We build tail assemblies for a large maker of 450 to 500 class radio-controlled helicopters, which reopens our prices every year.
We need a mini digital metal gear servo to move the tail pitch rod.

1. Volume is 50,000 a year. This is a middle-priced product: cost matters, but a tail failure costs us more. Bought items should be available from more than one source, so that we can go back to suppliers each year.
2. At 4.8 V: 0.347 N m at stall and 0.06 s per 60°.
3. Travel is 60° each way. It must hold 0.115 N m for long periods without overheating.
4. Being driven past its travel at full torque must not break it.
5. It drops into a frame opening of 36 x 15.5 mm. Four grommets, seated in 4.2 mm holes in a 2 mm thickness, sit on a 42.8 x 7.5 mm pattern centred on the opening. The output axis lies on the long centreline, 6 mm from the middle toward the lead end.
6. It may reach 22 mm below the frame's face and 20 mm above it, all screws and the horn included, and be 54 mm long over its mounting ends.
7. Mass is at most 30 g.
8. The output carries the 25-tooth, 5.9 mm servo spline with an M3 screw. Supply one horn with 1.5 mm link holes at radii of 7, 10, 13 and 16 mm. Neutral must be settable within 2° by refitting the horn.
9. The gyro sends 1520 µs neutral pulses at up to 330 Hz. The receiver gives 4.8 V and at most 2.5 A through a JR plug. The lead is at least 200 mm long.
10. It flies in light rain, lands in wet grass and vibrates all the time.
11. A workshop must be able to change stripped gears with a small screwdriver.

---

Positions use X along the case toward the lead, Y across it and Z up from the bottom face, in mm.

**1. What the rod asks for**

- At the outer horn hole, stall is 0.347 N m / 16 mm = 21.7 N.
- 60° in 0.06 s is 1000°/s.
- Stall torque times free speed is fixed by the motor. Gearing only trades one for the other, so the motor comes first.

**2. Motor and ratio**

- I take a 12 x 13 coreless motor wound for 21,200 rpm: 4.26 mN m at 2 A. Its light rotor suits constant reversing. Bridge and lead leave it 1.83 A, so 4.26 x 1.83 / 2 = 3.90 mN m.
- I allow 78% for four greased meshes, 16 mN m for seal and sensor, and 4% of speed for drag.
- Torque needs a ratio of at least (347 + 16) / (3.90 x 0.78) = 119. Speed allows at most 21,200 x 6 x 0.96 / 1000 = 122.
- Whole teeth give 35/8 x 34/9 x 32/10 x 23/10 = 121.6. That is 0.354 N m and 1004°/s. Wound for 21,000 rpm, the motor would give only 994°/s, 0.6% short on speed.

**3. Four stages folded over the motor**

- Three equal stages would need about 5:1 each. With a 10-tooth, module 0.5 last pinion, the output gear would be 25 mm across, and the opening is 15.5.
- Four stages on separate axes in a row take 3 x 6.45 + 8.5 = 27.9 between motor and output. With half a motor and half an output gear that is 40, and the opening is 36.
- So the train zigzags between two pins. The middle pin at X = -2.5 carries gears 1 and 3. The far pin at X = -8.95 stands over the motor and carries gear 2. The output is at X = 6, as the frame asks.
- The far pin needs a post above the motor pinion, so the second wheel is a bell that covers the post.
- The third wheel lies above the output gear and clears its hub by 8.5 - 5.08 - 3.3 = 0.12.

**4. Teeth and gear metal**

- The first three stages are module 0.3. The last is 0.5, because it carries 0.347 N m / 5.75 mm = 60 N. Over 3.05 mm of shared face that is 60 / (3.05 x 0.5) = 39 MPa, or about 135 MPa at the root with the tooth-form factor.
- Pinions of 8, 9 and 10 teeth are shifted outward by 0.45 to 0.54 module, enough to avoid undercut.
- The aluminium gears weigh about 2.7 g. Steel would add 5 g and bring the servo to 31 g, over the limit. I choose hard-anodised 7075, with a brass motor pinion.
- Each compound gear is a pinion pressed into its wheel. The pinion's teeth run on, turned lower, through the joint and bite into the bore. Both pieces can then be hobbed freely.

**5. Output shaft, bearings and stop**

- Gear, stop lug, journal and spline are one piece.
- An MR106 bearing sits in the top cover and an MR84 in the gear's underside, 6.75 apart. The rod's pull is taken at the horn's top face, 9.15 above the upper one; each mm that a ball link stands higher adds 3 N to both.
- With rod and tooth forces in their worst directions, the upper bearing carries up to 58 N and the lower up to 86 N.
- The lower bearing runs on a hollow nylon pedestal. At its foot, 86 N x 4.1 mm on a 5 / 3.2 tube gives 35 MPa. Moist PA6-GF30 breaks at about 100, but the foot has a sharp corner and the load alternates: it needs a fillet and a fatigue sum.
- The lug meets a ribbed wall on the deck at 90° each way. This is beyond the 60° travel and inside the sensor's 110°. Stall presses it with 347 / 4.65 = 75 N, about 96 MPa in bending at its root and 78 MPa of pressure on the nylon wall. With the tooth force, this puts about 130 N on the lower bearing and 52 MPa on the pedestal's foot.
- The usual static rating of an MR74 is only about 110 N, so repeated stalls on the stop could dent its races. The MR84 is a size larger outside and usually rated at about 140 N. It leaves the lug 0.9 thick and the gear a rim of 1.18 under teeth 1.08 high, with the bearing's steel ring pressed in behind.
- No hob at hand is fine enough for the spline. Its grooves are drilled in solid bar, and the shaft is turned down through them. They are round, not V-shaped.

**6. Position sensing**

- A 5 kilohm potentiometer sits directly under the output, so it reads the horn and not the motor.
- An acetal Oldham coupler joins them. It floats both ways, but grips the sensor's blade and the gear's socket by 0.08, so it adds no play in turning.

**7. Case: heat, water and access**

- Holding 0.115 N m takes about 0.65 A, and 0.65² x 2.4 ohm = 1.0 W. Stall makes 8 W.
- An all-nylon case is cheaper but keeps that heat in. The middle layer is therefore extruded 6063 with the motor bonded into it. Top cover, gear deck and bottom cover are PA6-GF30.
- The layers close hard on each other. A gasket of 0.7 x 1.05 in a groove 0.85 deep is squeezed by 19% at each of the three joints.
- An O-ring on the shaft is squeezed by 22%. The screws lie outside the gaskets and need no seals.
- Four 1.4 x 20 screws enter from below and form about 3.9 mm of thread in the top cover.

**8. Board, wires and lead**

- The board lies under the sensor, against shoulders in the middle case. It carries the controller, regulator and H-bridge, which are not in the model yet; their room is still to be checked.
- The inner wires are 20 and 23 long and folded, so the board can be soldered outside the case and lifted out again.
- The three-core lead leaves through a rubber relief held in a notch. It is packed as eight turns of 8.6 across, which alone take over 210 mm.

**9. Horn**

- It has four arms on a 25-tooth spline. Since 25 does not divide by four, moving to another arm shifts neutral in steps of 3.6°, within 1.8° of any wanted angle.

**Making**

- Top cover, deck, bottom cover, horn, coupler: injection moulded.
- Middle case: extruded, sawn, milled, anodised.
- Gears: turned, hobbed, hard anodised; the motor pinion is left bare.
- Output wheel: turned, milled, tapped, hobbed, hard anodised.
- Pin bushes: turned brass, knurled and reamed.
- Gaskets and relief: pressed in rubber moulds.
- Label: die-cut film.
- Board: etched, placed, soldered.
- Bought: motor, potentiometer, bearings, dowel pins, O-ring, screws, lead and plug. The motor is a stock size wound to order, and the pins are ground to 1.19.

**Assembly**

1. Press pinions, bushes, far pin and bearings into place on the bench. Lay the O-ring in the top cover before its bearing, and push the coupler into the output gear before the lower bearing.
2. Screw the sensor to the deck, fit both deck gaskets and lay the deck on the middle case.
3. Slide gear 1 sideways by 0.5 under the post, then bond in the motor from below.
4. Set the middle pin, gear 2, the output midway between its stops, then gear 3. Grease every bore and tooth.
5. Slide on the top cover.
6. Place the soldered board and relief, close the bottom cover with its gasket and tighten the screws to 0.03 N m.
7. Fit the horn and its screw.

For service, horn, case screws and top cover come off and the gears lift out in reverse.

**Check against the brief**

1. Price: not costed. Second sources: still to be confirmed; the specially wound motor is the hardest item.
2. Torque: 3.90 x 121.6 x 0.78 - 16 = 354 mN m calculated, 2% spare. Speed: 21,200 x 6 x 0.96 / 121.6 = 1004°/s calculated, 0.4% spare. Motors spread by more than that, so the maker must guarantee minimum torque and speed. Both to be tested.
3. Travel: met, 90° between neutral and each stop. Long hold at 0.115 N m: to be tested for temperature.
4. Overtravel: to be tested. The lower bearing's usual static rating of about 140 N is only 8% above the 130 N of a stall, and impact at full speed comes on top. Its races must therefore be checked for dents, and the nylon wall for marks, after stops at full speed. The impact on bearing, lug and teeth must first be worked out; above 140 N, the stop needs a cushion, as the gear's rim leaves no room for a larger bearing.
5. Frame: the 35.5 x 15 body, hole pattern and output position are met. The relief stands out 3.4, so the servo tilts in lead end first; to be tried in the frame.
6. Size: met, 19.9 below the face, 16.8 above it and 48.8 long.
7. Mass: met, 26.3 g; the board's components have 3.7 g left.
8. Horn holes, neutral (within 1.8°) and M3 screw (4.2 deep): met. Fit of standard V-toothed horns on the round grooves: to be tested; if they bind, the grooves must become V-shaped.
9. Current: met by calculation, 1.83 A for the motor and 0.01 A for the electronics, if the bridge brakes the motor before reversing; otherwise the peak nearly doubles. Lead and plug: met. Pulse response: to be tested.
10. Rain and vibration: to be tested.
11. Gear change: met with a cross screwdriver for the output gear and the three compound gears, whose spares are sold ready pressed; missed for the motor pinion, which is pressed on the bonded motor. For that I put a spare middle case on sale with the servo, with motor, pinion, board, sensor and lead ready soldered; it will be the dearest spare, and whether you accept it is still to be asked. How often the nylon threads can be reused is to be tested.

**Weak spots still open**

- Flank pressure at stall is an estimated 650 to 780 MPa, high for aluminium. Flank life, and that of the roots at 135 MPa, must be worked out before release. A steel third pinion adds about 0.6 g but presses harder on the output gear, which may then need steel too, for about 2.3 g more.
- Free play at the horn is an estimated 1°, which the gyro will notice. I need your limit for it.
- Nothing holds the rod when power is off. Please confirm that the tail may go free.

design.py (build123d, millimetres) builds the pieces and their assembly, and ends with product, the parts list, where each made piece names the folder of its shop programs. Its other words: bodies: what moves as one, the first standing still; joins: how the copies of a body hold; joints: a tree, each at 0 in the pose drawn; stops: copies that meet at the end of a range; couples: gears, screws, belts and cables; cables: drawn only; order: each copy with the way it comes from, and how far; show: about six seconds of the product at work; stands: false if it is held, hung or bolted down; mounted: what a wall, door or bench holds; yearly: how many are made in a year; spec: the ratings, loads, sizes and flows of such a product; drives: what moves each axis; tools: tool points with their payload; tolerances: datums, sizes and fits that matter, by piece. Part 1 of 2:

FILE: design.py
"""Mini digital coreless tail servo, 25 g class: 0.347 N m and 0.06 s per 60 degrees at 4.8 V.

The servo's own frame: X along the case toward the lead, Y across it, Z from the bottom face toward the horn.
"""
import functools
from math import acos, atan, atan2, cos, hypot, pi, radians, sin, tan
from typing import NamedTuple

from build123d import *


# ---- Case: four layers on four corner screws
CASE_L, CASE_W, CASE_R, MID_R = 35.5, 15, 0.7, 0.4
DRAFT = 0.7
MID_Z, MID_TOP, DECK_TOP = 3.5, 14.3, 16.8
BOTTOM_TOP, DECK_Z = MID_Z, MID_TOP
FIT = 0.1  # play a side of lips, tongues and pockets
CRUSH, CRUSH_R = 0.03, 0.3  # crush ribs take up the play where it must be none: how tight they are a side, and their radius
BLOCK = 2.05  # from a screw to the inner faces of its corner block
# The layers close hard on each other; a shaped gasket in a groove seals each joint inside the screws, squeezed by 19%
GROOVE_RIM, GROOVE_W, GROOVE_H, GROOVE_BEND = 0.4, 0.9, 0.85, 0.9
GASKET_W, GASKET_H, GASKET_BEVEL = 0.7, 1.05, 0.22
PIP_PITCH, PIP_H = 8, 0.4  # four pips a side grip the groove's walls, so that a gasket stays in when it is turned over
SCREW_INSET = 1.55
SCREW_X, SCREW_Y = CASE_L / 2 - SCREW_INSET, CASE_W / 2 - SCREW_INSET
SCREW_HEAD_D, SCREW_HEAD_H = 2.6, 1.3
SCREW_D, SCREW_L, SCREW_PITCH, SCREW_HOLE, SCREW_PILOT = 1.4, 20, 0.45, 1.6, 1.15
LEAD_IN = 0.3
INNER_R = 0.3  # in the mouldings' inside corners

# ---- Top cover
WALL, ROOF_T = 1.0, 1.1
TAB_Z, TAB_T, TAB_SPAN, TAB_TIP_W, TAB_R, TAB_EDGE_R = 19.6, 2, 48.8, 14.4, 0.8, 0.15
MOUNT_L, MOUNT_W, MOUNT_D, MOUNT_SLOT = 42.8, 7.5, 4.2, 2.6  # mini servo mounting pattern
EAVE_Z, SHOULDER_X, SHOULDER_Z, SHOULDER_STEP, SHOULDER_R = 25.5, 9.2, 28.4, 0.9, 0.4
ROOF_Z, ROOF_X, ROOF_W = 28.8, (-14.3, 13.3), 12.6
ROOF_FOOT_X, ROOF_FOOT_W = (-16.2, 15.1), 13
BOSS_D, BOSS_Z = 12, 29.2
LABEL_X, LABEL_L, LABEL_W, LABEL_R, LABEL_T = -7.4, 7.2, 11.2, 1.2, 0.1
FRAME_L, FRAME_H = 8.6, 0.3
CEILING = SHOULDER_Z - ROOF_T
PILOT_TOP = 24.3

# ---- Bottom cover
FLOOR_T, GROOVE_BACK, END_RIB_Y, END_RIB_T, POST_T = 1.0, 0.5, 2.2, 0.9, 0.9
MOTOR_GAP = 4.2  # for this length the motor's can stands in for the groove's inner wall
NOTCH, NOTCH_H, BOTTOM_EDGE_R = 2.9, 1.0, 0.3

# ---- Middle case
MID_WALL, MID_FILLET = 1.2, 0.5
END_VOID_W = 7.8
RIB_X, RIB_L, RIB_Y = (2, 10), 1.6, 5.7  # shoulders for the board


# ---- Gear train, 121.6 : 1
class Gear(NamedTuple):
    module: float
    teeth: int
    shift: float
    backlash: float
    tip_d: float

    @property
    def pitch_r(self):
        return self.module * self.teeth / 2

    @property
    def tip_r(self):
        return self.tip_d / 2

    @property
    def root_r(self):
        return self.pitch_r + self.module * (self.shift - DEDENDUM)


# Backlash is as hobbed: the hard anodising takes 0.025 of it from each aluminium gear, which leaves 0.02 in the two last meshes.
# These two run on spread centres, so that their wheels have full teeth. The aluminium pinions' tips are turned down to a land of 0.4 module.
MOTOR_PINION, WHEEL_1 = Gear(0.3, 8, 0.54, 0.01, 3.22), Gear(0.3, 35, -0.54, 0.06, 10.76)
PINION_1, WHEEL_2 = Gear(0.3, 9, 0.48, 0.03, 3.46), Gear(0.3, 34, -0.48, 0.05, 10.5)
PINION_2, WHEEL_3 = Gear(0.3, 10, 0.45, 0.03, 3.76), Gear(0.3, 32, 0.09, 0.04, 10.16)
PINION_3, OUTPUT_WHEEL = Gear(0.5, 10, 0.45, 0.03, 6.32), Gear(0.5, 23, 0.1, 0.04, 12.5)
PRESSURE_ANGLE, DEDENDUM, HOB_TIP_R = 20, 1.25, 0.38  # ISO 53 rack, in modules
OUTPUT_X, OUTPUT_CENTRES = 6, 8.5
MIDDLE_X = OUTPUT_X - OUTPUT_CENTRES
MOTOR_X = MIDDLE_X - WHEEL_1.pitch_r - MOTOR_PINION.pitch_r
END_PLAY, GEAR_CHAMFER = 0.1, 0.15  # each pin's gears float by twice END_PLAY, the output by once
PRESS, PIN_PRESS, BEARING_PRESS = 0.02, 0.01, 0.006  # interference: bushes and upper bearing; far pin; lower bearing
STUB_PRESS, STUB_BAND = 0.03, 0.008  # a pinion's stub is so much larger than its wheel's bore, and may be so much under that size
SLIP = 0.01  # comes off the gear pins and the bearings' journals
GEAR_BORE, BORE_CHAMFER = 1.2, 0.1  # reamed, in the bushes
PINION_BORE = 1.21  # reamed; pressing its wheel on closes it by up to 0.01
PIN_D = GEAR_BORE - SLIP
MOTOR_PINION_Z, MOTOR_PINION_H = 15, 2
WHEEL_1_Z, WHEEL_1_H, PINION_1_H, STUB_1_D, WHEEL_1_SLIDE = 15.95, 0.9, 2.9, 2.8, 0.5  # it slides in under the deck's post
WHEEL_2_Z, WHEEL_2_H, BELL_D, BELL_TOP, PINION_2_H, STUB_2_D = 17.3, 1.3, 6.2, 22, 5, 3
WHEEL_3_Z, WHEEL_3_H, STUB_3_D = 22.35, 2.5, 4.8
PINION_3_Z, PINION_3_TOP = WHEEL_1_Z + PINION_1_H + END_PLAY, 24.95
BUSH_D, BUSH_L, BUSH_FLANGE_D, BUSH_FLANGE_H = 2.4, 1.25, 3.2, 0.3
BUSH_Z = PINION_3_TOP + END_PLAY / 2  # thrust face of the two bushes in the top cover
MIDDLE_PIN_L, FAR_PIN_L = 13, 9  # both run right through their bushes; the middle one stands on the middle case

# ---- Output
OUTPUT_Z, OUTPUT_H, OUTPUT_HUB_D, OUTPUT_HUB_TOP = 18.7, 3.3, 6.6, 25.1
SHAFT_TOP, SHAFT_THREAD = 32.4, 3
SPLINE_TEETH, SPLINE_D, SPLINE_ROOT_D, SPLINE_L = 25, 5.9, 5.35, 3.2  # 25T servo spline
FLUTE_D = SPLINE_D - SPLINE_ROOT_D
TAP_DRILL, TAP_DEPTH, TAP_DRILL_DEPTH = 2.5, 5, 6.2
UPPER_BEARING, UPPER_BEARING_Z = (6, 10, 2.5), OUTPUT_HUB_TOP + END_PLAY  # MR106: bore, outside, width
LOWER_BEARING = (4, 8, 2)  # MR84
RING_T, RACE_RELIEF = 0.5, 0.15  # a bearing ring's wall, and the room beside the ring that must not be touched
SEAL_BORE, SEAL_CORD, SEAL_SEAT_D, SEAL_SEAT_TOP, SHAFT_HOLE = 5.8, 0.8, 7.24, 28.7, 6.3  # the ring is squeezed by 22%
COUPLER_L, COUPLER_W, COUPLER_R, COUPLER_Z, COUPLER_H = 3.2, 3, 0.8, 20.9, 2.8  # width and corner radius are its socket's
COUPLER_BRIDGE, COUPLER_FLOAT, COUPLER_GRIP = 0.8, 0.5, 0.08  # the room at each end also takes the gate's vestige
COUPLER_RIB_PITCH, COUPLER_RIB_H = 2, 1.5
STOP_RADII, STOP_W, STOP_H, STOP_ANGLE = (4.2, 5.1), 2, 1.3, 90  # a lug under the output wheel, between the lower bearing and the teeth's roots

# ---- Gear deck
DECK_FLOOR, LIP_T, LIP_TOP, LIP_RIB_X, LIP_RIB_Y = 15.6, 0.8, 18, 10, 2
TONGUE_T, TONGUE_W, TONGUE_H = 0.9, 7.5, 1.4
CHAMBER_D, CHAMBER_TOP = 3.54, 17.2  # takes the motor's pilot and its pinion
POST_D, POST_SHOULDER, POST_NECK_D, POST_NECK_Z, POST_TOP, POST_HOLE_Z = 5.1, 17.7, 3, 18.3, 19.8, 18
WHEEL_GAP = 0.2  # from a wheel to the mouldings round it
PEDESTAL_D, STOP_WALL_T, STOP_WALL_TOP, STOP_RIB_L, STOP_RIB_T = 5, 1, 18.45, 1.7, 1.8

# ---- Motor, sensor and board
MOTOR_D, MOTOR_L, MOTOR_CAP, MOTOR_PILOT_D, MOTOR_PILOT_H, MOTOR_SHAFT_D = 12, 13, 1.2, 3.5, 0.6, 1
MOTOR_SEAT_D, MOTOR_SHAFT_PRESS, KNURL_TEETH, KNURL_H, KNURL_L = 12.05, 0.01, 10, 0.03, 0.8
POT_W, POT_H, POT_BUSH_D, POT_BUSH_H, POT_SHAFT_D, POT_FLATS, POT_TOP = 9, 3.5, 3.2, 2.5, 2, 1.3, 22.7
POT_Z, POT_LUG_X, POT_LUG_H, POT_LUG_PITCH = DECK_Z - POT_H, 2.6, 1, 2.2
POCKET_T, POCKET_H, POCKET_RIB_PITCH = 0.8, 2.9, 6
POT_SCREW_X, POT_SCREW_L, POT_WASHER_D, POT_CLAMP = 12, 3, 4.4, 0.12  # the screw's boss is short by POT_CLAMP
BOARD_X, BOARD_W, BOARD_T, BOARD_R, BOARD_Z = (-1.3, 14), 12.4, 0.8, 0.6, 6.4
WIRE_ROW_X, MOTOR_WIRE_Y, LEAD_ROW_X, LEAD_ROW_PITCH = 0, 4.4, 12.2, 1.6  # wire holes of the board
MOTOR_WIRE_D, POT_WIRE_D, MOTOR_WIRE_HOLE, POT_WIRE_HOLE, LEAD_HOLE = 0.7, 0.6, 0.7, 0.6, 0.8
POT_FOLD_X, MOTOR_FOLD_X, FOLD_W = 7.5, 4.5, 3.7  # where the inner wires turn back, and how wide

# ---- Horn
HORN_ANGLE = 10
HORN_TOP, HORN_T, HORN_R, HORN_EDGE_R = 35.6, 2.8, 19, 0.3
ARM_TIP_R, ARM_ROOT_W, ARM_KNEE, ARM_KNEE_R, ARM_FILLET = 2.4, 8, 7.5, 8, 1.5
HORN_HOLE_D, HORN_HOLE_RADII = 1.5, (7, 10, 13, 16)  # for ball links
HORN_RECESS_D, HORN_SEAT_Z = 8.5, 34.2
HUB_D, HUB_Z, HORN_BORE, SPLINE_GRIP, SPLINE_MOUTH_D = 8.8, 29.5, 3.2, 0.01, 6.2
HORN_HEAD_D, HORN_HEAD_H, HORN_WASHER_D, HORN_WASHER_H = 4.9, 2.2, 6.8, 0.7
HORN_SCREW_L = 6

# ---- Lead, strain relief and plug
CORE_D, LEAD_Z = 1.15, 2.9
NECK_W, NECK_H, NECK_SQUEEZE = 5.2, 2.8, 0.35  # the case's notch, and by how much the rubber is larger
FLANGE_W, FLANGE_H, FLANGE_T = 6.4, 3.8, 1.1
NOSE_L, NOSE_FOOT, NOSE_TIP = 2.3, (5.4, 3.0), (4.6, 2.1)
INNER_FLANGE_T = 0.8
COIL_R, COIL_STEPS = 4.3, 8
COIL_CENTRES = [(25.4, -2.9, -1), (26.1, 0, -3.7), (20.7, -0.4, -10.3), (16.7, 0, -14.9), (13.6, -4.6, -16.2),
                (10.3, -6.9, -18.9), (7.4, -12.3, -19.6), (5.3, -18.1, -19.4), (2.8, -23.9, -19.1)]  # turn by turn
PLUG_L, PLUG_W, PLUG_T, PLUG_REAR_L, PLUG_KEY, PLUG_PITCH = 14, 7.9, 2.6, 5, 0.45, 2.54  # JR servo plug
PLUG_AT, PLUG_ALONG, PLUG_UP = (1.3, -26.1, -27.3), (0.34, -0.54, -0.77), (0.94, 0.13, 0.32)
SOCKET_W, SOCKET_L, SOCKET_X, PLUG_PIN = 1.7, 11, 2.2, 0.64

UP = (Align.CENTER, Align.CENTER, Align.MIN)
DOWN = (Align.CENTER, Align.CENTER, Align.MAX)


def level(z):
    return Plane.XY.offset(z)


def screw_places():
    return [(sx * SCREW_X, sy * SCREW_Y) for sx in (1, -1) for sy in (1, -1)]


def case_outline(corner_r=CASE_R):
    with BuildSketch() as outline:
        RectangleRounded(CASE_L, CASE_W, corner_r)
    return outline.sketch


def room_outline(wall, boss_r, corner_r=0.4):
    """The inside of a layer: walls all round, and a block in each corner for its screw."""
    x, y, block_x, block_y = CASE_L / 2 - wall, CASE_W / 2 - wall, SCREW_X - boss_r, SCREW_Y - boss_r
    block_r, c = min(boss_r - 0.45, x - block_x - corner_r - 0.2), corner_r
    with BuildSketch() as room:
        with BuildLine():
            Line((x, 0), (x, block_y - c))
            RadiusArc((x, block_y - c), (x - c, block_y), -c)
            Line((x - c, block_y), (block_x + block_r, block_y))
            RadiusArc((block_x + block_r, block_y), (block_x, block_y + block_r), block_r)
            Line((block_x, block_y + block_r), (block_x, y - c))
            RadiusArc((block_x, y - c), (block_x - c, y), -c)
            Line((block_x - c, y), (0, y))
            mirror(about=Plane.YZ)
            mirror(about=Plane.XZ)
        make_face()
    return room.sketch


def seal_line(inward=0.0):
    """The middle of a seal groove, or a line beside it."""
    return room_outline(GROOVE_RIM + GROOVE_W / 2 + inward, BLOCK + FIT - GROOVE_W / 2 + inward, max(GROOVE_BEND - inward, 0.4))


def seal_groove(z, depth):
    with BuildPart() as groove:
        with BuildSketch(level(z)):
            add(seal_line(-GROOVE_W / 2))
            add(seal_line(GROOVE_W / 2), mode=Mode.SUBTRACT)
        extrude(amount=depth)
    return groove.part


def peg(at, z0, z1, d, taper=DRAFT):
    """A round boss or core pin that is d across at z0 and narrows toward z1."""
    with BuildPart() as pin:
        with BuildSketch(level(z0)):
            with Locations(at):
                Circle(d / 2)
        extrude(amount=z1 - z0, taper=taper)
    return pin.part


def turned(points, at=(0, 0)):
    """A body of revolution about an upright axis, from its (radius, z) corners."""
    with BuildPart() as body:
        with BuildSketch(Plane.XZ):
            Polygon(*points, align=None)
        revolve(axis=Axis.Z)
    return body.part.moved(Location(at))


def crush_rib(at, z0, z1):
    """A round rib from z0 to z1, where it has a lead-in."""
    ramp = z1 + (LEAD_IN if z0 > z1 else -LEAD_IN)
    return turned([(0, z0), (CRUSH_R, z0), (CRUSH_R, ramp), (CRUSH_R / 2, z1), (0, z1)], at)


def polar(r, angle):
    return r * cos(angle), r * sin(angle)


def tooth_flank(gear):
    """(radius, half angle) up one side of a tooth: the fillet that the hob's round tip leaves, then the involute."""
    alpha, pitch_r, corner = radians(PRESSURE_ANGLE), gear.pitch_r, HOB_TIP_R * gear.module
    thickness = gear.module * (pi / 2 + 2 * gear.shift * tan(alpha)) - gear.backlash
    corner_depth = pitch_r - gear.root_r - corner
    corner_aside = thickness / 2 + corner_depth * tan(alpha) + corner / cos(alpha)
    flank = []
    for slope in (pi / 2 - (pi / 2 - alpha) * share for share in (0, 0.35, 0.6, 0.8, 1)):
        depth = corner_depth + corner * sin(slope)
        ahead = depth / tan(slope)
        flank.append((hypot(ahead, pitch_r - depth), (corner_aside - corner * cos(slope) + ahead) / pitch_r - atan(ahead / (pitch_r - depth))))
    foot_r = flank[-1][0]
    for r in (foot_r + (gear.tip_r - foot_r) * k / 5 for k in range(1, 6)):
        at_r = acos(pitch_r * cos(alpha) / r)
        flank.append((r, thickness / (2 * pitch_r) + (tan(alpha) - alpha) - (tan(at_r) - at_r)))
    return flank


def tooth_outline(gear):
    """Hobbed teeth, the first on +X."""
    flank, step = tooth_flank(gear), 2 * pi / gear.teeth
    with BuildSketch() as outline:
        with BuildLine():
            for a in (tooth * step for tooth in range(gear.teeth)):
                rising = [polar(r, a - half) for r, half in flank]
                falling = [polar(r, a + half) for r, half in reversed(flank)]
                Spline(*rising)
                ThreePointArc(rising[-1], polar(gear.tip_r, a), falling[0])
                Spline(*falling)
                ThreePointArc(falling[-1], polar(gear.root_r, a + step / 2), polar(gear.root_r, a + step - flank[0][1]))
        make_face()
    return outline.sketch


def spline_flutes(grip=0.0, turn=0):
    """The grooves of the 25T servo spline; a socket's ribs are larger by its grip."""
    with BuildSketch() as flutes:
        with PolarLocations(SPLINE_D / 2, SPLINE_TEETH, start_angle=turn):
            Circle((FLUTE_D + grip) / 2)
    return flutes.sketch


# ---------------------------------------------------------------- Case

def roof_profile(drop):
    """All that lies under the roof's shoulders, lowered by drop."""
    end = CASE_L / 2
    with BuildPart() as under:
        with BuildSketch(Plane.XZ):
            Polygon((end, 0), (end, EAVE_Z - drop), (SHOULDER_X, SHOULDER_Z - drop), (-SHOULDER_X, SHOULDER_Z - drop),
                    (-SHOULDER_X - SHOULDER_STEP, SHOULDER_Z - SHOULDER_STEP - drop), (-end, EAVE_Z - drop), (-end, 0), align=None)
        extrude(amount=CASE_W, both=True)
    return under.part


@functools.cache
def top_cover_skin():
    with BuildPart() as skin:
        with BuildSketch(level(TAB_Z)):
            add(case_outline())
        extrude(amount=ROOF_Z - TAB_Z, taper=DRAFT)
        add(roof_profile(0), mode=Mode.INTERSECT)
        rim = [e for e in skin.edges() if e.bounding_box().min.Z > EAVE_Z - 0.1 and (abs(e.center().Y) > 1 or abs(e.center().X) > CASE_L / 2 - 1)]
        fillet(rim, SHOULDER_R)
        with BuildSketch(level(TAB_Z)):  # skirt
            add(case_outline())
        extrude(amount=DECK_TOP - TAB_Z)
        add(raised_roof())
        add(mounting_tabs())
    return skin.part


def raised_roof():
    with BuildPart() as roof:
        for z, (x0, x1), width in ((EAVE_Z, ROOF_FOOT_X, ROOF_FOOT_W), (ROOF_Z, ROOF_X, ROOF_W)):
            with BuildSketch(level(z)):
                with Locations(((x0 + x1) / 2, 0)):
                    Rectangle(x1 - x0, width)
        loft(ruled=True)
        fillet([e for e in roof.edges() if e.center().Z > EAVE_Z + 0.1], 0.2)
        with Locations((OUTPUT_X, 0, ROOF_Z)):
            Cylinder(BOSS_D / 2, BOSS_Z - ROOF_Z, align=UP)
        fillet(roof.edges().group_by(Axis.Z)[-1], 0.3)
        with BuildSketch(level(ROOF_Z)):  # frame round the label
            with Locations((LABEL_X, 0)):
                RectangleRounded(FRAME_L, ROOF_W - 0.4, 0.3)
                RectangleRounded(LABEL_L + 0.3, LABEL_W + 0.2, 0.3, mode=Mode.SUBTRACT)
        extrude(amount=FRAME_H)
    return roof.part


def mounting_tabs():
    root, tip, half = CASE_L / 2 - CASE_R - 0.3, TAB_SPAN / 2, CASE_W / 2 - 0.03  # the sides run flush into the drafted wall
    with BuildPart() as tabs:
        with BuildSketch(level(TAB_Z)) as plan:
            Polygon((root, -half), (tip, -TAB_TIP_W / 2), (tip, TAB_TIP_W / 2), (root, half), align=None)
            fillet(plan.vertices().group_by(Axis.X)[-1], TAB_R)
            with Locations((MOUNT_L / 2, MOUNT_W / 2), (MOUNT_L / 2, -MOUNT_W / 2)):
                Circle(MOUNT_D / 2, mode=Mode.SUBTRACT)
                Rectangle(MOUNT_D, MOUNT_SLOT, align=(Align.MIN, Align.CENTER), mode=Mode.SUBTRACT)
            fillet([v for v in plan.vertices() if v.X > tip - 0.01 and abs(v.Y) < (MOUNT_W + MOUNT_SLOT) / 2 + 0.01], 0.3)
        extrude(amount=TAB_T)
        fillet([e for e in tabs.edges().group_by(Axis.Z)[-1] if e.center().X > root + 0.01], TAB_EDGE_R)
        with BuildSketch(Plane.XZ):  # blend at the root
            with BuildLine():
                x, z = CASE_L / 2 - 0.05, TAB_Z + TAB_T
                Polyline((x + 0.7, z), (root, z), (root, z + 0.7), (x, z + 0.7))
                RadiusArc((x, z + 0.7), (x + 0.7, z), -0.7)
            make_face()
        extrude(amount=CASE_W / 2 - CASE_R, both=True)
        mirror(about=Plane.YZ)
    return tabs.part


@functools.cache
def top_cover_room():
    """The gear room with the bearing seat, the bush seats and the screws' pilot holes."""
    _, outside, width = UPPER_BEARING
    seat_r, seat_top, boss_z = (outside - PRESS) / 2, UPPER_BEARING_Z + width, BUSH_Z + BUSH_FLANGE_H
    gland_r, gland_z = SEAL_SEAT_D / 2, seat_top + RACE_RELIEF
    with BuildPart() as room:
        with BuildSketch(level(DECK_TOP)):  # the rim covers the deck's groove
            add(seal_line(GROOVE_W / 2 - FIT))
        extrude(amount=CEILING - DECK_TOP, taper=DRAFT)
        add(peg((OUTPUT_X, 0), DECK_TOP, WHEEL_3_Z, OUTPUT_WHEEL.tip_d + 2 * WHEEL_GAP))
        add(roof_profile(ROOF_T), mode=Mode.INTERSECT)
        with BuildSketch(level(TAB_Z)):  # hollow under the raised roof's far end
            with Locations((ROOF_X[0] + WALL, 0)):
                RectangleRounded(8, ROOF_W - 2 * WALL, 0.5, align=(Align.MIN, Align.CENTER))
        extrude(amount=CEILING - TAB_Z, taper=DRAFT)
        with BuildSketch(level(UPPER_BEARING_Z)):  # bearing ring, tied to both side walls
            with Locations((OUTPUT_X, 0)):
                Circle(outside / 2 + WALL)
                Rectangle(7, CASE_W)
        extrude(amount=CEILING - UPPER_BEARING_Z, mode=Mode.SUBTRACT)
        with BuildSketch(level(boss_z)):  # bush bosses on a spine
            with Locations((MIDDLE_X, 0), (MOTOR_X, 0)):
                Circle(BUSH_D / 2 + 0.8)
            with Locations((MOTOR_X, 0)):
                Rectangle(OUTPUT_X - MOTOR_X, 0.8, align=(Align.MIN, Align.CENTER))
            with Locations((MIDDLE_X, 0)):
                Rectangle(OUTPUT_X - MIDDLE_X, BUSH_D, align=(Align.MIN, Align.CENTER))
        extrude(amount=CEILING - boss_z, mode=Mode.SUBTRACT)
        with Locations((MIDDLE_X, 0, boss_z), (MOTOR_X, 0, boss_z)):
            Cylinder(BUSH_D / 2, MID_TOP + MIDDLE_PIN_L + END_PLAY - boss_z, align=UP)
        add(turned([(0, UPPER_BEARING_Z), (seat_r + LEAD_IN, UPPER_BEARING_Z), (seat_r, UPPER_BEARING_Z + LEAD_IN), (seat_r, seat_top),
                    (outside / 2 - RING_T, seat_top), (outside / 2 - RING_T, gland_z), (gland_r + LEAD_IN * tan(radians(30)), gland_z), (gland_r, gland_z + LEAD_IN),
                    (gland_r, SEAL_SEAT_TOP), (SHAFT_HOLE / 2, SEAL_SEAT_TOP), (SHAFT_HOLE / 2, BOSS_Z), (0, BOSS_Z)], (OUTPUT_X, 0)))
        for at in screw_places():
            add(peg(at, DECK_TOP, PILOT_TOP, SCREW_PILOT + 0.05, 0.5))
            add(peg(at, DECK_TOP, DECK_TOP + LEAD_IN, SCREW_HOLE, 35))
    return room.part


def make_top_cover():
    with BuildPart() as cover:
        add(top_cover_skin())
        add(top_cover_room(), mode=Mode.SUBTRACT)
    return cover.part


@functools.cache
def deck_underside_room():
    """What is cored out of the deck from below: the seal's groove, the motor pinion's chamber and the way of the sensor shaft."""
    top = OUTPUT_Z + LOWER_BEARING[2]
    bush_r, shaft_r, step_z = POT_BUSH_D / 2 + SLIP, POT_SHAFT_D / 2 + FIT, DECK_Z + POT_BUSH_H + 0.5
    with BuildPart() as room:
        add(seal_groove(DECK_Z, GROOVE_H))
        add(peg((MOTOR_X, 0), DECK_Z, CHAMBER_TOP, CHAMBER_D))
        add(peg((MOTOR_X, 0), DECK_Z, DECK_Z + LEAD_IN, CHAMBER_D + LEAD_IN, 30))
        add(turned([(0, DECK_Z), (bush_r + LEAD_IN, DECK_Z), (bush_r, DECK_Z + LEAD_IN), (bush_r, step_z),
                    (shaft_r + 0.02, step_z + 0.5), (shaft_r - 0.02, top), (0, top)], (OUTPUT_X, 0)))
        add(peg((POT_SCREW_X, 0), DECK_Z, DECK_Z + 0.4, SCREW_PILOT - 0.05))
    return room.part


def make_gear_deck():
    bore, _, width = LOWER_BEARING
    lip, pocket_w = GROOVE_RIM + GROOVE_W, POT_W + 2 * FIT
    with BuildPart() as deck:
        with BuildSketch(level(DECK_Z)):
            add(case_outline())
        extrude(amount=DECK_TOP - DECK_Z)
        add(seal_groove(DECK_TOP, -GROOVE_H), mode=Mode.SUBTRACT)
        # lip whose eight crush ribs centre the top cover, so that bearings and pins stand in line; the tray inside it
        with BuildSketch(level(DECK_TOP)):
            add(seal_line(GROOVE_W / 2))
        extrude(amount=LIP_TOP - DECK_TOP)
        chamfer(deck.edges().group_by(Axis.Z)[-1], LEAD_IN)
        inset = lip - FIT - CRUSH + CRUSH_R
        for x, y in ((LIP_RIB_X, CASE_W / 2 - inset), (CASE_L / 2 - inset, LIP_RIB_Y)):
            for at in ((x, y), (-x, y), (x, -y), (-x, -y)):
                add(crush_rib(at, DECK_TOP - GROOVE_H, LIP_TOP - LEAD_IN))
        with BuildSketch(level(DECK_FLOOR)):
            add(room_outline(lip + LIP_T, BLOCK + FIT + LIP_T))
        extrude(amount=LIP_TOP - DECK_FLOOR, mode=Mode.SUBTRACT)
        fillet(deck.edges().filter_by_position(Axis.Z, DECK_FLOOR - 0.01, DECK_FLOOR + 0.01), INNER_R)
        with BuildSketch(level(WHEEL_1_Z - END_PLAY)):  # room for wheels 1 and 2
            with Locations((MIDDLE_X + WHEEL_1_SLIDE / 2, 0)):
                SlotCenterToCenter(WHEEL_1_SLIDE, WHEEL_1.tip_d + 2 * WHEEL_GAP)
            with Locations((MOTOR_X, 0)):
                Circle(WHEEL_2.tip_r + WHEEL_GAP)
        extrude(amount=LIP_TOP - DECK_FLOOR, mode=Mode.SUBTRACT)
        # post over the motor pinion, open toward wheel 1
        with BuildPart() as post:
            add(turned([(0, DECK_FLOOR), (POST_D / 2, DECK_FLOOR), (POST_D / 2 - 0.03, POST_SHOULDER), (POST_NECK_D / 2, POST_NECK_Z), (0, POST_NECK_Z)], (MOTOR_X, 0)))
            with Locations((MIDDLE_X, 0, DECK_FLOOR)):
                Cylinder(WHEEL_1.tip_r + 0.15, POST_TOP - DECK_FLOOR, align=UP, mode=Mode.SUBTRACT)
            with Locations((MOTOR_X, 0, CHAMBER_TOP)):
                Cylinder(POST_NECK_D / 2, POST_TOP - CHAMBER_TOP, align=UP)
            with Locations((MOTOR_X, 0, POST_HOLE_Z)):
                Cylinder((PIN_D - PIN_PRESS) / 2, POST_TOP - POST_HOLE_Z, align=UP, mode=Mode.SUBTRACT)
            add(peg((MOTOR_X, 0), POST_TOP, POST_TOP - LEAD_IN, PIN_D + LEAD_IN, 30), mode=Mode.SUBTRACT)
        # pedestal of the lower bearing, and the wall that the stop lug meets, with a rib behind each place
        top, journal_r, wall_l = OUTPUT_Z + width - END_PLAY, (bore - SLIP) / 2, CASE_W - 2 * lip - LIP_T
        add(turned([(0, DECK_FLOOR), (PEDESTAL_D / 2, DECK_FLOOR), (bore / 2 + RING_T - 0.05, OUTPUT_Z), (journal_r, OUTPUT_Z),
                    (journal_r, top - LEAD_IN), (journal_r - LEAD_IN / 2, top), (0, top)], (OUTPUT_X, 0)))
        with BuildSketch(level(DECK_FLOOR)):
            with Locations((OUTPUT_X - STOP_W / 2 - STOP_WALL_T / 2 + 0.02, 0)):
                Rectangle(STOP_WALL_T, wall_l)
                with GridLocations(0, wall_l - STOP_RIB_T, 1, 2):
                    Rectangle(STOP_WALL_T / 2 + STOP_RIB_L, STOP_RIB_T, align=(Align.MAX, Align.CENTER))
        extrude(amount=STOP_WALL_TOP - DECK_FLOOR, taper=DRAFT)
        # underneath: the sensor's pocket, whose crush ribs keep it from turning, its screw boss, and a tongue at each end
        with BuildPart() as pocket:
            with BuildSketch(level(DECK_Z)):
                with Locations((OUTPUT_X, 0)):
                    RectangleRounded(pocket_w + 2 * POCKET_T, pocket_w + 2 * POCKET_T, 0.8)
            extrude(amount=-POCKET_H, taper=DRAFT)
            chamfer(pocket.edges().group_by(Axis.Z)[0], LEAD_IN)
            add(peg((POT_SCREW_X, 0), DECK_Z, POT_Z + POT_CLAMP, 2 * SCREW_INSET))
            with Locations((OUTPUT_X, 0, DECK_Z)):
                Box(pocket_w, pocket_w, POT_H, align=DOWN, mode=Mode.SUBTRACT)
            for x in (OUTPUT_X - POCKET_RIB_PITCH / 2, OUTPUT_X + POCKET_RIB_PITCH / 2):
                for side in (1, -1):
                    add(crush_rib((x, side * (POT_W / 2 - CRUSH + CRUSH_R)), DECK_Z, DECK_Z - POCKET_H))
            add(peg((POT_SCREW_X, 0), POT_Z, DECK_Z, SCREW_PILOT), mode=Mode.SUBTRACT)
        with BuildPart() as tongues:
            with BuildSketch(level(DECK_Z)):
                with GridLocations(CASE_L - 2 * (MID_WALL + FIT) - TONGUE_T, 0, 2, 1):
                    RectangleRounded(TONGUE_T, TONGUE_W, 0.35)
            extrude(amount=-TONGUE_H, taper=2)
            chamfer(tongues.edges().group_by(Axis.Z)[0], 0.2)
        add(deck_underside_room(), mode=Mode.SUBTRACT)
        with Locations((MIDDLE_X, 0, DECK_Z)):
            Cylinder(BUSH_D / 2, DECK_FLOOR - DECK_Z, align=UP, mode=Mode.SUBTRACT)
        with Locations(*[(x, y, DECK_Z) for x, y in screw_places()]):
            Cylinder(SCREW_HOLE / 2, DECK_TOP - DECK_Z, align=UP, mode=Mode.SUBTRACT)
    return deck.part


def middle_section(seat_d=MOTOR_SEAT_D):
    """The extruded section: a round seat for the motor, open to a void at the far end, and a bay for sensor and board."""
    with BuildSketch() as bay:
        add(room_outline(MID_WALL, BLOCK, MID_FILLET))
        with Locations((MOTOR_X, 0)):
            Circle(MOTOR_D / 2 + MID_WALL, mode=Mode.SUBTRACT)
        with Locations((MOTOR_X + 4.5, 0)):
            Rectangle(CASE_L, CASE_W, align=(Align.MAX, Align.CENTER), mode=Mode.SUBTRACT)
        fillet(bay.vertices().group_by(Axis.X)[0], 0.25)
        with Locations(*[(x, side * CASE_W / 2) for x in RIB_X for side in (1, -1)]):
            RectangleRounded(RIB_L, CASE_W - 2 * RIB_Y, 0.4, mode=Mode.SUBTRACT)
    with BuildSketch() as section:
        add(case_outline(MID_R))
        add(bay.sketch, mode=Mode.SUBTRACT)
        with Locations((MOTOR_X, 0)):
            Circle(seat_d / 2, mode=Mode.SUBTRACT)
        with Locations((MID_WALL - CASE_L / 2, 0)):
            RectangleRounded(6, END_VOID_W, MID_FILLET, align=(Align.MIN, Align.CENTER), mode=Mode.SUBTRACT)
    return section.sketch


def make_middle_case():
    with BuildPart() as case:
        with BuildSketch(level(MID_Z)):
            add(middle_section())
        extrude(amount=MID_TOP - MID_Z)
        # the ribs end in shoulders for the board
        with Locations(*[(x, 0, MID_Z) for x in RIB_X]):
            Box(RIB_L + 1, CASE_W - 2 * MID_WALL, BOARD_Z + BOARD_T - MID_Z, align=UP, mode=Mode.SUBTRACT)
        add(peg((MOTOR_X, 0), MID_Z, MID_Z + LEAD_IN, MOTOR_SEAT_D + 2 * LEAD_IN, 45), mode=Mode.SUBTRACT)
        with Locations((CASE_L / 2, 0, LEAD_Z)):  # notch for the strain relief
            Box(4 * MID_WALL, NECK_W, NECK_H, mode=Mode.SUBTRACT)
        with Locations(*[(x, y, MID_Z) for x, y in screw_places()]):
            Cylinder(SCREW_HOLE / 2, MID_TOP - MID_Z, align=UP, mode=Mode.SUBTRACT)
    return case.part


@functools.cache
def bottom_cover_room():
    """A wall stands inside the groove all round, but where the motor's can and the strain relief's inner flange take its place."""
    with BuildPart() as room:
        with BuildSketch(level(FLOOR_T)):
            add(seal_line(GROOVE_W / 2 + GROOVE_BACK))
        extrude(amount=BOTTOM_TOP - FLOOR_T)
        fillet(room.edges().group_by(Axis.Z)[0], INNER_R)
        with Locations((MOTOR_X, 0, FLOOR_T)):
            Cylinder(MOTOR_D / 2 + FIT, BOTTOM_TOP - FLOOR_T, align=UP)
        with Locations((MOTOR_X, 0, BOTTOM_TOP)):
            Box(MOTOR_GAP, CASE_W - 2 * GROOVE_RIM, GROOVE_H, align=DOWN)
        with Locations((CASE_L / 2 - MID_WALL, 0, FLOOR_T)):
            Box(2 * INNER_FLANGE_T, FLANGE_W + 2 * FIT, BOTTOM_TOP - FLOOR_T, align=(Align.MAX, Align.CENTER, Align.MIN))
        add(seal_groove(BOTTOM_TOP, -GROOVE_H))
    return room.part


def make_bottom_cover():
    with BuildPart() as cover:
        with BuildSketch(level(BOTTOM_TOP)):
            add(case_outline())
        extrude(amount=-BOTTOM_TOP, taper=DRAFT)
        fillet(cover.edges().group_by(Axis.Z)[0], BOTTOM_EDGE_R)
        with BuildSketch():  # open notches for the screw heads
            with GridLocations(CASE_L, CASE_W, 2, 2):
                RectangleRounded(2 * NOTCH, 2 * NOTCH, NOTCH - SCREW_INSET)
        extrude(amount=NOTCH_H, mode=Mode.SUBTRACT)
        add(bottom_cover_room(), mode=Mode.SUBTRACT)
        # posts that enter the middle case and keep the board at its shoulders
        with BuildSketch(level(BOTTOM_TOP)) as posts:
            with Locations(*[(x, side * (CASE_W / 2 - MID_WALL - FIT - POST_T / 2)) for x in RIB_X for side in (1, -1)]):
                Rectangle(RIB_L, POST_T)
        extrude(amount=FLOOR_T - BOTTOM_TOP)
        extrude(posts.sketch, amount=BOARD_Z - FIT - BOTTOM_TOP, taper=DRAFT)
        with BuildSketch(level(BOTTOM_TOP)) as tongues:  # two ribs at the far end, which end in tongues
            with Locations(*[(MID_WALL + FIT - CASE_L / 2, side * END_RIB_Y) for side in (1, -1)]):
                Rectangle(TONGUE_T, END_RIB_T, align=(Align.MIN, Align.CENTER))
        extrude(amount=FLOOR_T - BOTTOM_TOP)
        extrude(tongues.sketch, amount=TONGUE_H, taper=2)
        with Locations((CASE_L / 2, 0, LEAD_Z)):  # notch for the strain relief
            Box(4 * MID_WALL, NECK_W, NECK_H, mode=Mode.SUBTRACT)
        with Locations(*[(x, y, NOTCH_H) for x, y in screw_places()]):
            Cylinder(SCREW_HOLE / 2, BOTTOM_TOP - NOTCH_H, align=UP, mode=Mode.SUBTRACT)
    return cover.part


@functools.cache
def make_case_ring():
    """A gasket moulded to the shape of its groove; z = 0 is its middle."""
    with BuildPart() as gasket:
        with BuildSketch(level(-GASKET_H / 2)):
            add(seal_line(-GASKET_W / 2))
            add(seal_line(GASKET_W / 2), mode=Mode.SUBTRACT)
        extrude(amount=GASKET_H)
        chamfer(gasket.edges().filter_by(Plane.XY), GASKET_BEVEL)
        with GridLocations(PIP_PITCH, CASE_W - 2 * GROOVE_RIM - GROOVE_W, 4, 2):
            Cylinder(GROOVE_W / 2 + CRUSH, PIP_H)
    return gasket.part


def make_bottom_cord():
    """The same gasket, open where its ends press on the neck of the strain relief."""
    with BuildPart() as gasket:
        add(make_case_ring())
        with Locations((CASE_L / 2, 0)):
            Box(4 * MID_WALL, NECK_W, 2 * GASKET_H, mode=Mode.SUBTRACT)
    return gasket.part


def make_label():
    with BuildPart() as label:
        with BuildSketch():
            RectangleRounded(LABEL_L, LABEL_W, LABEL_R)
        extrude(amount=LABEL_T)
    return label.part


def lead_way():
    """The hole through the strain relief, about Z: a lobe for each core, which the squeezed neck closes on."""
    with BuildSketch() as way:
        Rectangle(CORE_D / 2, 2 * CORE_D)
        with GridLocations(0, CORE_D, 1, 3):
            Circle(CORE_D / 2)
    return way.sketch


def make_strain_relief():
    """Z runs out of the case; z = 0 is the outside of the wall."""
    with BuildPart() as relief:
        with BuildSketch():
            RectangleRounded(FLANGE_H, FLANGE_W, 0.6)
        extrude(amount=FLANGE_T)
        fillet(relief.edges().group_by(Axis.Z)[-1], 0.35)
        for z, (width, height) in ((FLANGE_T, NOSE_FOOT), (FLANGE_T + NOSE_L, NOSE_TIP)):
            with BuildSketch(level(z)):
                RectangleRounded(height, width, 0.35)
        loft(ruled=True)
        Box(NECK_H + NECK_SQUEEZE, NECK_W + NECK_SQUEEZE, MID_WALL, align=DOWN)
        with BuildSketch(level(-MID_WALL)):
            RectangleRounded(FLANGE_H, FLANGE_W, 0.6)
        extrude(amount=-INNER_FLANGE_T)
        extrude(lead_way(), amount=FLANGE_T + NOSE_L, both=True, mode=Mode.SUBTRACT)
    return relief.part


# ---------------------------------------------------------------- Gears

def pinion(gear, bore, length, stub_d, stub_l, stub_on_top=False):
    """A pinion whose teeth run on, lower, through a stub, which bites into the wheel as a knurl does."""
    stub_r, bore_r, c = (stub_d + STUB_PRESS) / 2, bore / 2, BORE_CHAMFER
    blank = [(bore_r, c), (bore_r + c, 0), (stub_r - GEAR_CHAMFER, 0), (stub_r, GEAR_CHAMFER), (stub_r, stub_l),
             (2 * stub_r, stub_l), (2 * stub_r, length), (bore_r + c, length), (bore_r, length - c)]
    with BuildPart() as rod:
        extrude(tooth_outline(gear), amount=length)
        add(turned([(r, length - z if stub_on_top else z) for r, z in blank]), mode=Mode.INTERSECT)
    return rod.part


def wheel(gear, width, bore, both_mouths=True):
    with BuildPart() as disc:
        extrude(tooth_outline(gear), amount=width)
        Cylinder(bore / 2, width, align=UP, mode=Mode.SUBTRACT)
        mouths = disc.edges().filter_by(lambda e: e.is_closed).sort_by(Axis.Z)
        chamfer(mouths if both_mouths else mouths[-1], GEAR_CHAMFER)
    return disc.part


def make_motor_pinion():
    return wheel(MOTOR_PINION, MOTOR_PINION_H, MOTOR_SHAFT_D)


def make_wheel_1():
    return wheel(WHEEL_1, WHEEL_1_H, STUB_1_D, both_mouths=False)


def make_pinion_1():
    return pinion(PINION_1, PINION_BORE, PINION_1_H, STUB_1_D, WHEEL_1_H)


PINION_2_Z = POST_TOP + END_PLAY
BELL_MOUTH_D, BELL_MOUTH_H = POST_D + 2 * WHEEL_GAP, POST_SHOULDER + WHEEL_GAP - WHEEL_2_Z
BELL_THROAT_D, BELL_THROAT_H = POST_NECK_D + 2 * WHEEL_GAP, POST_TOP + WHEEL_GAP - WHEEL_2_Z


def make_wheel_2():
    """A bell that covers the deck's post."""
    cone_top = BELL_MOUTH_H + (BELL_MOUTH_D - BELL_THROAT_D) / 2 / tan(radians(59))
    with BuildPart() as bell:
        extrude(tooth_outline(WHEEL_2), amount=WHEEL_2_H)
        Cylinder(BELL_D / 2, BELL_TOP - WHEEL_2_Z, align=UP)
        add(turned([(0, 0), (BELL_MOUTH_D / 2, 0), (BELL_MOUTH_D / 2, BELL_MOUTH_H), (BELL_THROAT_D / 2, cone_top),
                    (BELL_THROAT_D / 2, BELL_THROAT_H), (0, BELL_THROAT_H)]), mode=Mode.SUBTRACT)
        Cylinder(STUB_2_D / 2, BELL_TOP - WHEEL_2_Z, align=UP, mode=Mode.SUBTRACT)
        chamfer(bell.edges().group_by(Axis.Z)[-1], GEAR_CHAMFER)
    return bell.part


def make_pinion_2():
    return pinion(PINION_2, PINION_BORE, PINION_2_H, STUB_2_D, BELL_TOP - PINION_2_Z)


def make_wheel_3():
    return wheel(WHEEL_3, WHEEL_3_H, STUB_3_D)


def make_pinion_3():
    return pinion(PINION_3, PINION_BORE, PINION_3_TOP - PINION_3_Z, STUB_3_D, PINION_3_TOP - WHEEL_3_Z, stub_on_top=True)


def make_output_wheel():
    """Gear, stop lug, journal and spline in one piece, at the servo's own heights. The lower bearing and the coupler sit in its underside."""
    _, outside, width = LOWER_BEARING
    seat_r, seat_top, relief_r = (outside - BEARING_PRESS) / 2, OUTPUT_Z + width, outside / 2 - RING_T
    hub_r, journal_r, spline_r, spline_z = OUTPUT_HUB_D / 2, (UPPER_BEARING[0] - SLIP) / 2, SPLINE_D / 2, SHAFT_TOP - SPLINE_L
    thread_r, drill_r, drill_z = SHAFT_THREAD / 2, TAP_DRILL / 2, SHAFT_TOP - TAP_DRILL_DEPTH
    with BuildPart() as gear:
        with BuildSketch(level(OUTPUT_Z)):
            add(tooth_outline(OUTPUT_WHEEL))
        extrude(amount=OUTPUT_H)
        add(turned([(0, OUTPUT_Z), (hub_r, OUTPUT_Z), (hub_r, OUTPUT_HUB_TOP), (journal_r, OUTPUT_HUB_TOP), (journal_r, spline_z - LEAD_IN),
                    (spline_r, spline_z), (spline_r, SHAFT_TOP - LEAD_IN), (spline_r - LEAD_IN, SHAFT_TOP), (0, SHAFT_TOP)]))
        with BuildSketch(level(spline_z)):
            add(spline_flutes())
        extrude(amount=SPLINE_L, mode=Mode.SUBTRACT)
        add(turned([(0, SHAFT_TOP), (thread_r + 0.2, SHAFT_TOP), (thread_r, SHAFT_TOP - 0.2), (thread_r, SHAFT_TOP - TAP_DEPTH), (drill_r, SHAFT_TOP - TAP_DEPTH),
                    (drill_r, drill_z), (0, drill_z - drill_r / tan(radians(59)))]), mode=Mode.SUBTRACT)
        with BuildSketch(level(OUTPUT_Z)):  # stop lug
            Circle(STOP_RADII[1])
            Circle(STOP_RADII[0], mode=Mode.SUBTRACT)
            Rectangle(CASE_W, STOP_W, align=(Align.MIN, Align.CENTER), mode=Mode.INTERSECT)
        extrude(amount=-STOP_H)
        add(turned([(0, OUTPUT_Z), (STOP_RADII[0], OUTPUT_Z), (seat_r, OUTPUT_Z + LEAD_IN), (seat_r, seat_top), (relief_r, seat_top),
                    (relief_r, seat_top + RACE_RELIEF), (0, seat_top + RACE_RELIEF)]), mode=Mode.SUBTRACT)
        with BuildSketch(level(seat_top)):  # socket for the coupler
            RectangleRounded(COUPLER_L + 2 * COUPLER_FLOAT, COUPLER_W, COUPLER_R)
        extrude(amount=COUPLER_Z + COUPLER_H - seat_top, mode=Mode.SUBTRACT)
    return gear.part


def make_pin_bush():
    """z = 0 is the thrust face."""
    # the seat is knurled to hold in its moulded hole, and drawn plain
    length = BUSH_FLANGE_H + BUSH_L
    with BuildPart() as bush:
        Cylinder(BUSH_FLANGE_D / 2, BUSH_FLANGE_H, align=UP)
        Cylinder((BUSH_D + PRESS) / 2, length, align=UP)
        chamfer(bush.edges().group_by(Axis.Z)[-1], GEAR_CHAMFER)
        Cylinder(GEAR_BORE / 2, length, align=UP, mode=Mode.SUBTRACT)
        chamfer(bush.edges().group_by(Axis.Z)[0].sort_by(SortBy.LENGTH)[0], BORE_CHAMFER)
    return bush.part


def coupler_slot():
    half, top = (POT_FLATS - COUPLER_GRIP) / 2, COUPLER_H - COUPLER_BRIDGE
    with BuildPart() as slot:
        with BuildSketch(Plane.XZ):
            Polygon((half + LEAD_IN, 0), (half, 1.5 * LEAD_IN), (half, top), (-half, top), (-half, 1.5 * LEAD_IN), (-half - LEAD_IN, 0), align=None)
        extrude(amount=(COUPLER_W + COUPLER_GRIP) / 2, both=True)
    return slot.part


def make_coupler():
    """An Oldham slider: it floats along X on four crush ribs in the wheel's socket, the sensor's blade floats along Y between its two springy legs, and neither has play."""
    with BuildPart() as coupler:
        with BuildSketch():
            RectangleRounded(COUPLER_L, COUPLER_W - 2 * FIT, CRUSH_R)
        extrude(amount=COUPLER_H)
        chamfer(coupler.edges().group_by(Axis.Z)[-1], GEAR_CHAMFER)
        with GridLocations(COUPLER_RIB_PITCH, COUPLER_W + COUPLER_GRIP - 2 * CRUSH_R, 2, 2):
            add(crush_rib((0, 0), 0, COUPLER_RIB_H))
        add(coupler_slot(), mode=Mode.SUBTRACT)
    return coupler.part


def horn_outline():
    """Each arm runs straight to its knee, and tapers from there to a round tip."""
    centre, half = HORN_R - ARM_TIP_R, ARM_ROOT_W / 2
    lean = atan2(half, ARM_KNEE - centre) - acos(ARM_TIP_R / hypot(centre - ARM_KNEE, half))  # where the flank leaves the round tip
    x, y = centre + ARM_TIP_R * cos(lean), ARM_TIP_R * sin(lean)
    with BuildSketch() as arm:
        with BuildLine():
            Polyline((x, y), (ARM_KNEE, half), (0, half), (0, -half), (ARM_KNEE, -half), (x, -y))
            ThreePointArc((x, -y), (HORN_R, 0), (x, y))
        make_face()
        fillet(arm.vertices().group_by(Axis.X)[1], ARM_KNEE_R)
    with BuildSketch() as cross:
        with PolarLocations(0, 4):
            add(arm.sketch)
        fillet([v for v in cross.vertices() if hypot(v.X, v.Y) < ARM_KNEE], ARM_FILLET)
    return cross.sketch

def make_horn():
    """z = 0 is the underside of the arms."""
    base = HORN_TOP - HORN_T
    with BuildPart() as horn:
        extrude(horn_outline(), amount=HORN_T, taper=DRAFT)
        fillet(horn.edges().group_by(Axis.Z)[-1], HORN_EDGE_R)
        add(peg((0, 0), 0, HUB_Z - base, HUB_D))
        fillet(horn.edges().filter_by(lambda e: e.is_closed).group_by(Axis.Z)[1], INNER_R)
        with Locations((0, 0, HORN_SEAT_Z - base)):
            Cylinder(HORN_RECESS_D / 2, HORN_T, align=UP, mode=Mode.SUBTRACT)
        with BuildSketch(level(HUB_Z - base)):  # 25T servo spline
            Circle(SPLINE_D / 2)
            add(spline_flutes(SPLINE_GRIP, -HORN_ANGLE), mode=Mode.SUBTRACT)
        extrude(amount=SHAFT_TOP - HUB_Z, mode=Mode.SUBTRACT)
        add(peg((0, 0), HUB_Z - base, HUB_Z - base + 1, SPLINE_MOUTH_D, 45), mode=Mode.SUBTRACT)
        Cylinder(HORN_BORE / 2, 2 * HORN_T, mode=Mode.SUBTRACT)
        for radius in HORN_HOLE_RADII:
            with PolarLocations(radius, 4):
                Cylinder(HORN_HOLE_D / 2, HORN_T, align=UP, mode=Mode.SUBTRACT)
    return horn.part


# ---------------------------------------------------------------- Board

LEAD_HOLES = [(LEAD_ROW_X, k * LEAD_ROW_PITCH) for k in (-1, 0, 1)]
POT_HOLES = [(WIRE_ROW_X, k * POT_LUG_PITCH) for k in (-1, 0, 1)]
MOTOR_HOLES = [(WIRE_ROW_X, k * MOTOR_WIRE_Y) for k in (-1, 1)]


def make_board():
    with BuildPart() as board:
        with BuildSketch():
            with Locations((sum(BOARD_X) / 2, 0)):
                RectangleRounded(BOARD_X[1] - BOARD_X[0], BOARD_W, BOARD_R)
            for holes, d in ((LEAD_HOLES, LEAD_HOLE), (POT_HOLES, POT_WIRE_HOLE), (MOTOR_HOLES, MOTOR_WIRE_HOLE)):
                with Locations(*holes):
                    Circle(d / 2, mode=Mode.SUBTRACT)
        extrude(amount=BOARD_T)
    return board.part


# ---------------------------------------------------------------- Bought parts

def make_motor():
    """z = 0 is the front face."""
    with BuildPart() as motor:
        Cylinder(MOTOR_D / 2, MOTOR_L - MOTOR_CAP, align=DOWN)
        fillet(motor.edges().group_by(Axis.Z)[-1], 0.4)
        Cylinder(MOTOR_D / 2 - 0.15, MOTOR_L, align=DOWN)
        Cylinder(MOTOR_PILOT_D / 2, MOTOR_PILOT_H, align=UP)
        with Locations((0, 0, MOTOR_PILOT_H)):
            Cylinder(MOTOR_SHAFT_D / 2 + 0.02, MOTOR_L - MOTOR_CAP, align=DOWN, mode=Mode.SUBTRACT)
        with Locations((0, 0, -1)):  # air gap of the cup coil
            Cylinder(5.4, MOTOR_L - MOTOR_CAP - 1.5, align=DOWN, mode=Mode.SUBTRACT)
            Cylinder(4.4, MOTOR_L - MOTOR_CAP - 3, align=DOWN)
            Cylinder(MOTOR_SHAFT_D / 2 + 0.02, MOTOR_L - MOTOR_CAP - 1, align=DOWN, mode=Mode.SUBTRACT)
    return motor.part


def make_motor_rotor():
    """Shaft with a straight knurl for the pinion, commutator disc and ironless cup coil."""
    tip, disc, r = MOTOR_PINION_Z + MOTOR_PINION_H - DECK_Z, MOTOR_CAP + 0.9 - MOTOR_L, (MOTOR_SHAFT_D + MOTOR_SHAFT_PRESS) / 2
    with BuildPart() as rotor:
        add(turned([(0, tip), (r, tip), (r, disc + 0.7), (4.65, disc + 0.7), (4.65, -1.4), (5.15, -1.4), (5.15, disc), (0, disc)]))
        with BuildSketch(level(tip - MOTOR_PINION_H)):
            Polygon(*[polar(r + KNURL_H * (-1) ** k, k * pi / KNURL_TEETH) for k in range(2 * KNURL_TEETH)], align=None)
        extrude(amount=KNURL_L)
    return rotor.part


def make_potentiometer():
    """z = 0 is the face that lies on the deck."""
    with BuildPart() as pot:
        with BuildSketch():
            RectangleRounded(POT_W, POT_W, 0.8)
        extrude(amount=-POT_H)
        Cylinder(POT_BUSH_D / 2, POT_BUSH_H, align=UP)
        with Locations(*[(POT_LUG_X - OUTPUT_X, y, -POT_H) for _, y in POT_HOLES]):
            Box(0.3, 1, POT_LUG_H, align=DOWN)
        with Locations((0, 0, -2)):
            Cylinder(POT_SHAFT_D / 2 + 0.02, POT_BUSH_H + 2, align=UP, mode=Mode.SUBTRACT)
    return pot.part


def make_potentiometer_shaft():
    flats_z = COUPLER_Z - 0.2 - DECK_Z
    with BuildPart() as shaft:
        with Locations((0, 0, -2)):
            Cylinder(POT_SHAFT_D / 2, flats_z + 2, align=UP)
        with BuildSketch(level(flats_z)):
            Circle(POT_SHAFT_D / 2)
            Rectangle(POT_FLATS, POT_SHAFT_D + 1, mode=Mode.INTERSECT)
        extrude(amount=POT_TOP - DECK_Z - flats_z)
        chamfer(shaft.edges().group_by(Axis.Z)[-1], 0.2)
    return shaft.part


def bearing_ring(size, inner):
    """The inner or the outer ring."""
    # balls and cage are a plain band on the outer ring
    bore, outside, width = size
    r0, r1 = bore / 2 + RING_T, outside / 2 - RING_T
    if inner:
        return turned([(bore / 2, 0), (r0, 0), (r0, width), (bore / 2, width)])
    return turned([(r1, 0), (outside / 2, 0), (outside / 2, width), (r1, width), (r1, width - 0.25), (r0 + 0.03, width - 0.25), (r0 + 0.03, 0.25), (r1, 0.25)])


def make_upper_inner_ring():
    return bearing_ring(UPPER_BEARING, True)


def make_upper_outer_ring():
    return bearing_ring(UPPER_BEARING, False)


def make_lower_inner_ring():
    return bearing_ring(LOWER_BEARING, True)


def make_lower_outer_ring():
    return bearing_ring(LOWER_BEARING, False)


def dowel(d, length):
    with BuildPart() as pin:
        Cylinder(d / 2, length, align=UP)
        chamfer(pin.edges().filter_by(GeomType.CIRCLE), d / 10)
    return pin.part


def make_middle_pin():
    return dowel(PIN_D, MIDDLE_PIN_L)


def make_far_pin():
    return dowel(PIN_D, FAR_PIN_L)


def cross_screw(d, length, head_d, head_h, washer_d=0, washer_h=0):
    with BuildPart() as screw:
        Cylinder(head_d / 2, head_h, align=UP)
        fillet(screw.edges().group_by(Axis.Z)[-1], head_d / (4 if washer_d else 3))
        if washer_d:
            Cylinder(washer_d / 2, washer_h, align=UP)
        Cylinder(d / 2, length, align=DOWN)
        chamfer(screw.edges().group_by(Axis.Z)[0], d / 8)
        for plane in (Plane.XZ, Plane.YZ):  # cross recess
            with BuildSketch(plane):
                Polygon((-0.36 * head_d, head_h), (-0.08 * head_d, 0.25 * head_h), (0.08 * head_d, 0.25 * head_h), (0.36 * head_d, head_h), align=None)
            extrude(amount=0.075 * head_d, both=True, mode=Mode.SUBTRACT)
    return screw.part


def make_case_screw():
    return cross_screw(SCREW_D, SCREW_L, SCREW_HEAD_D, SCREW_HEAD_H)


def make_sensor_screw():
    return cross_screw(SCREW_D, POT_SCREW_L, SCREW_HEAD_D, SCREW_HEAD_H, POT_WASHER_D, 0.4)


def make_horn_screw():
    return cross_screw(SHAFT_THREAD, HORN_SCREW_L, HORN_HEAD_D, HORN_HEAD_H, HORN_WASHER_D, HORN_WASHER_H)


def make_shaft_ring():
    with BuildPart() as ring:
        Torus((SEAL_BORE + SEAL_CORD) / 2, SEAL_CORD / 2)
    return ring.part


def make_plug():
    """X runs from the wire end to the mouth; the two bevels key it in the receiver."""
    with BuildPart() as plug:
        with BuildSketch(Plane.YZ) as front:
            Rectangle(PLUG_W - 0.2, PLUG_T)
            chamfer(front.vertices().group_by(Axis.Y)[-1], PLUG_KEY)
        extrude(amount=PLUG_L)
        Box(PLUG_REAR_L, PLUG_W, PLUG_T, align=(Align.MIN, Align.CENTER, Align.CENTER))
        for k in (-1, 0, 1):
            with Locations((0, k * PLUG_PITCH, 0)):
                Box(SOCKET_X + SOCKET_L, SOCKET_W, SOCKET_W, align=(Align.MIN, Align.CENTER, Align.CENTER), mode=Mode.SUBTRACT)
                Box(PLUG_L, 1, 1, align=(Align.MIN, Align.CENTER, Align.CENTER), mode=Mode.SUBTRACT)
            with Locations((PLUG_L - 4.5, k * PLUG_PITCH, 0)):  # latch window
                Box(2.6, SOCKET_W - 0.2, PLUG_T, align=DOWN, mode=Mode.SUBTRACT)
    return plug.part


def make_plug_socket():
    # a stamped crimp socket, drawn as a block without its spring and its latch
    with BuildPart() as socket:
        with BuildSketch(Plane.YZ):
            Rectangle(SOCKET_W, SOCKET_W)
        extrude(amount=SOCKET_L)
        with BuildSketch(Plane.YZ):  # crimp barrel
            Circle(CORE_D / 2)
        extrude(amount=4, mode=Mode.SUBTRACT)
        with BuildSketch(Plane.YZ.offset(SOCKET_L)):
            Rectangle(PLUG_PIN, PLUG_PIN)
        extrude(amount=-6, mode=Mode.SUBTRACT)
    return socket.part


# ---------------------------------------------------------------- Places

POSE = Location((0, 0, TAB_SPAN / 2), (0, -90, 0))
PLUG = Plane(PLUG_AT, x_dir=PLUG_ALONG, z_dir=Vector(PLUG_ALONG).cross(Vector(PLUG_UP).cross(Vector(PLUG_ALONG))))


def place(x, y, z, turn=0, flip=False):
    return POSE * Location((x, y, z), (180 * flip, 0, turn))


def point(*xyz):
    return [round(v, 3) for v in (POSE * Location(Vector(*xyz))).position]


def way(*xyz):
    x, y, z = Vector(*xyz).normalized()
    return [round(-z, 3), round(y, 3), round(x, 3)]


def half_pitch(gear):
    return 180 / gear.teeth


def wire(d, finish, *stations):
    return {"d": d, "finish": finish, "through": [["case", point(at), way(along)] for at, along in stations]}
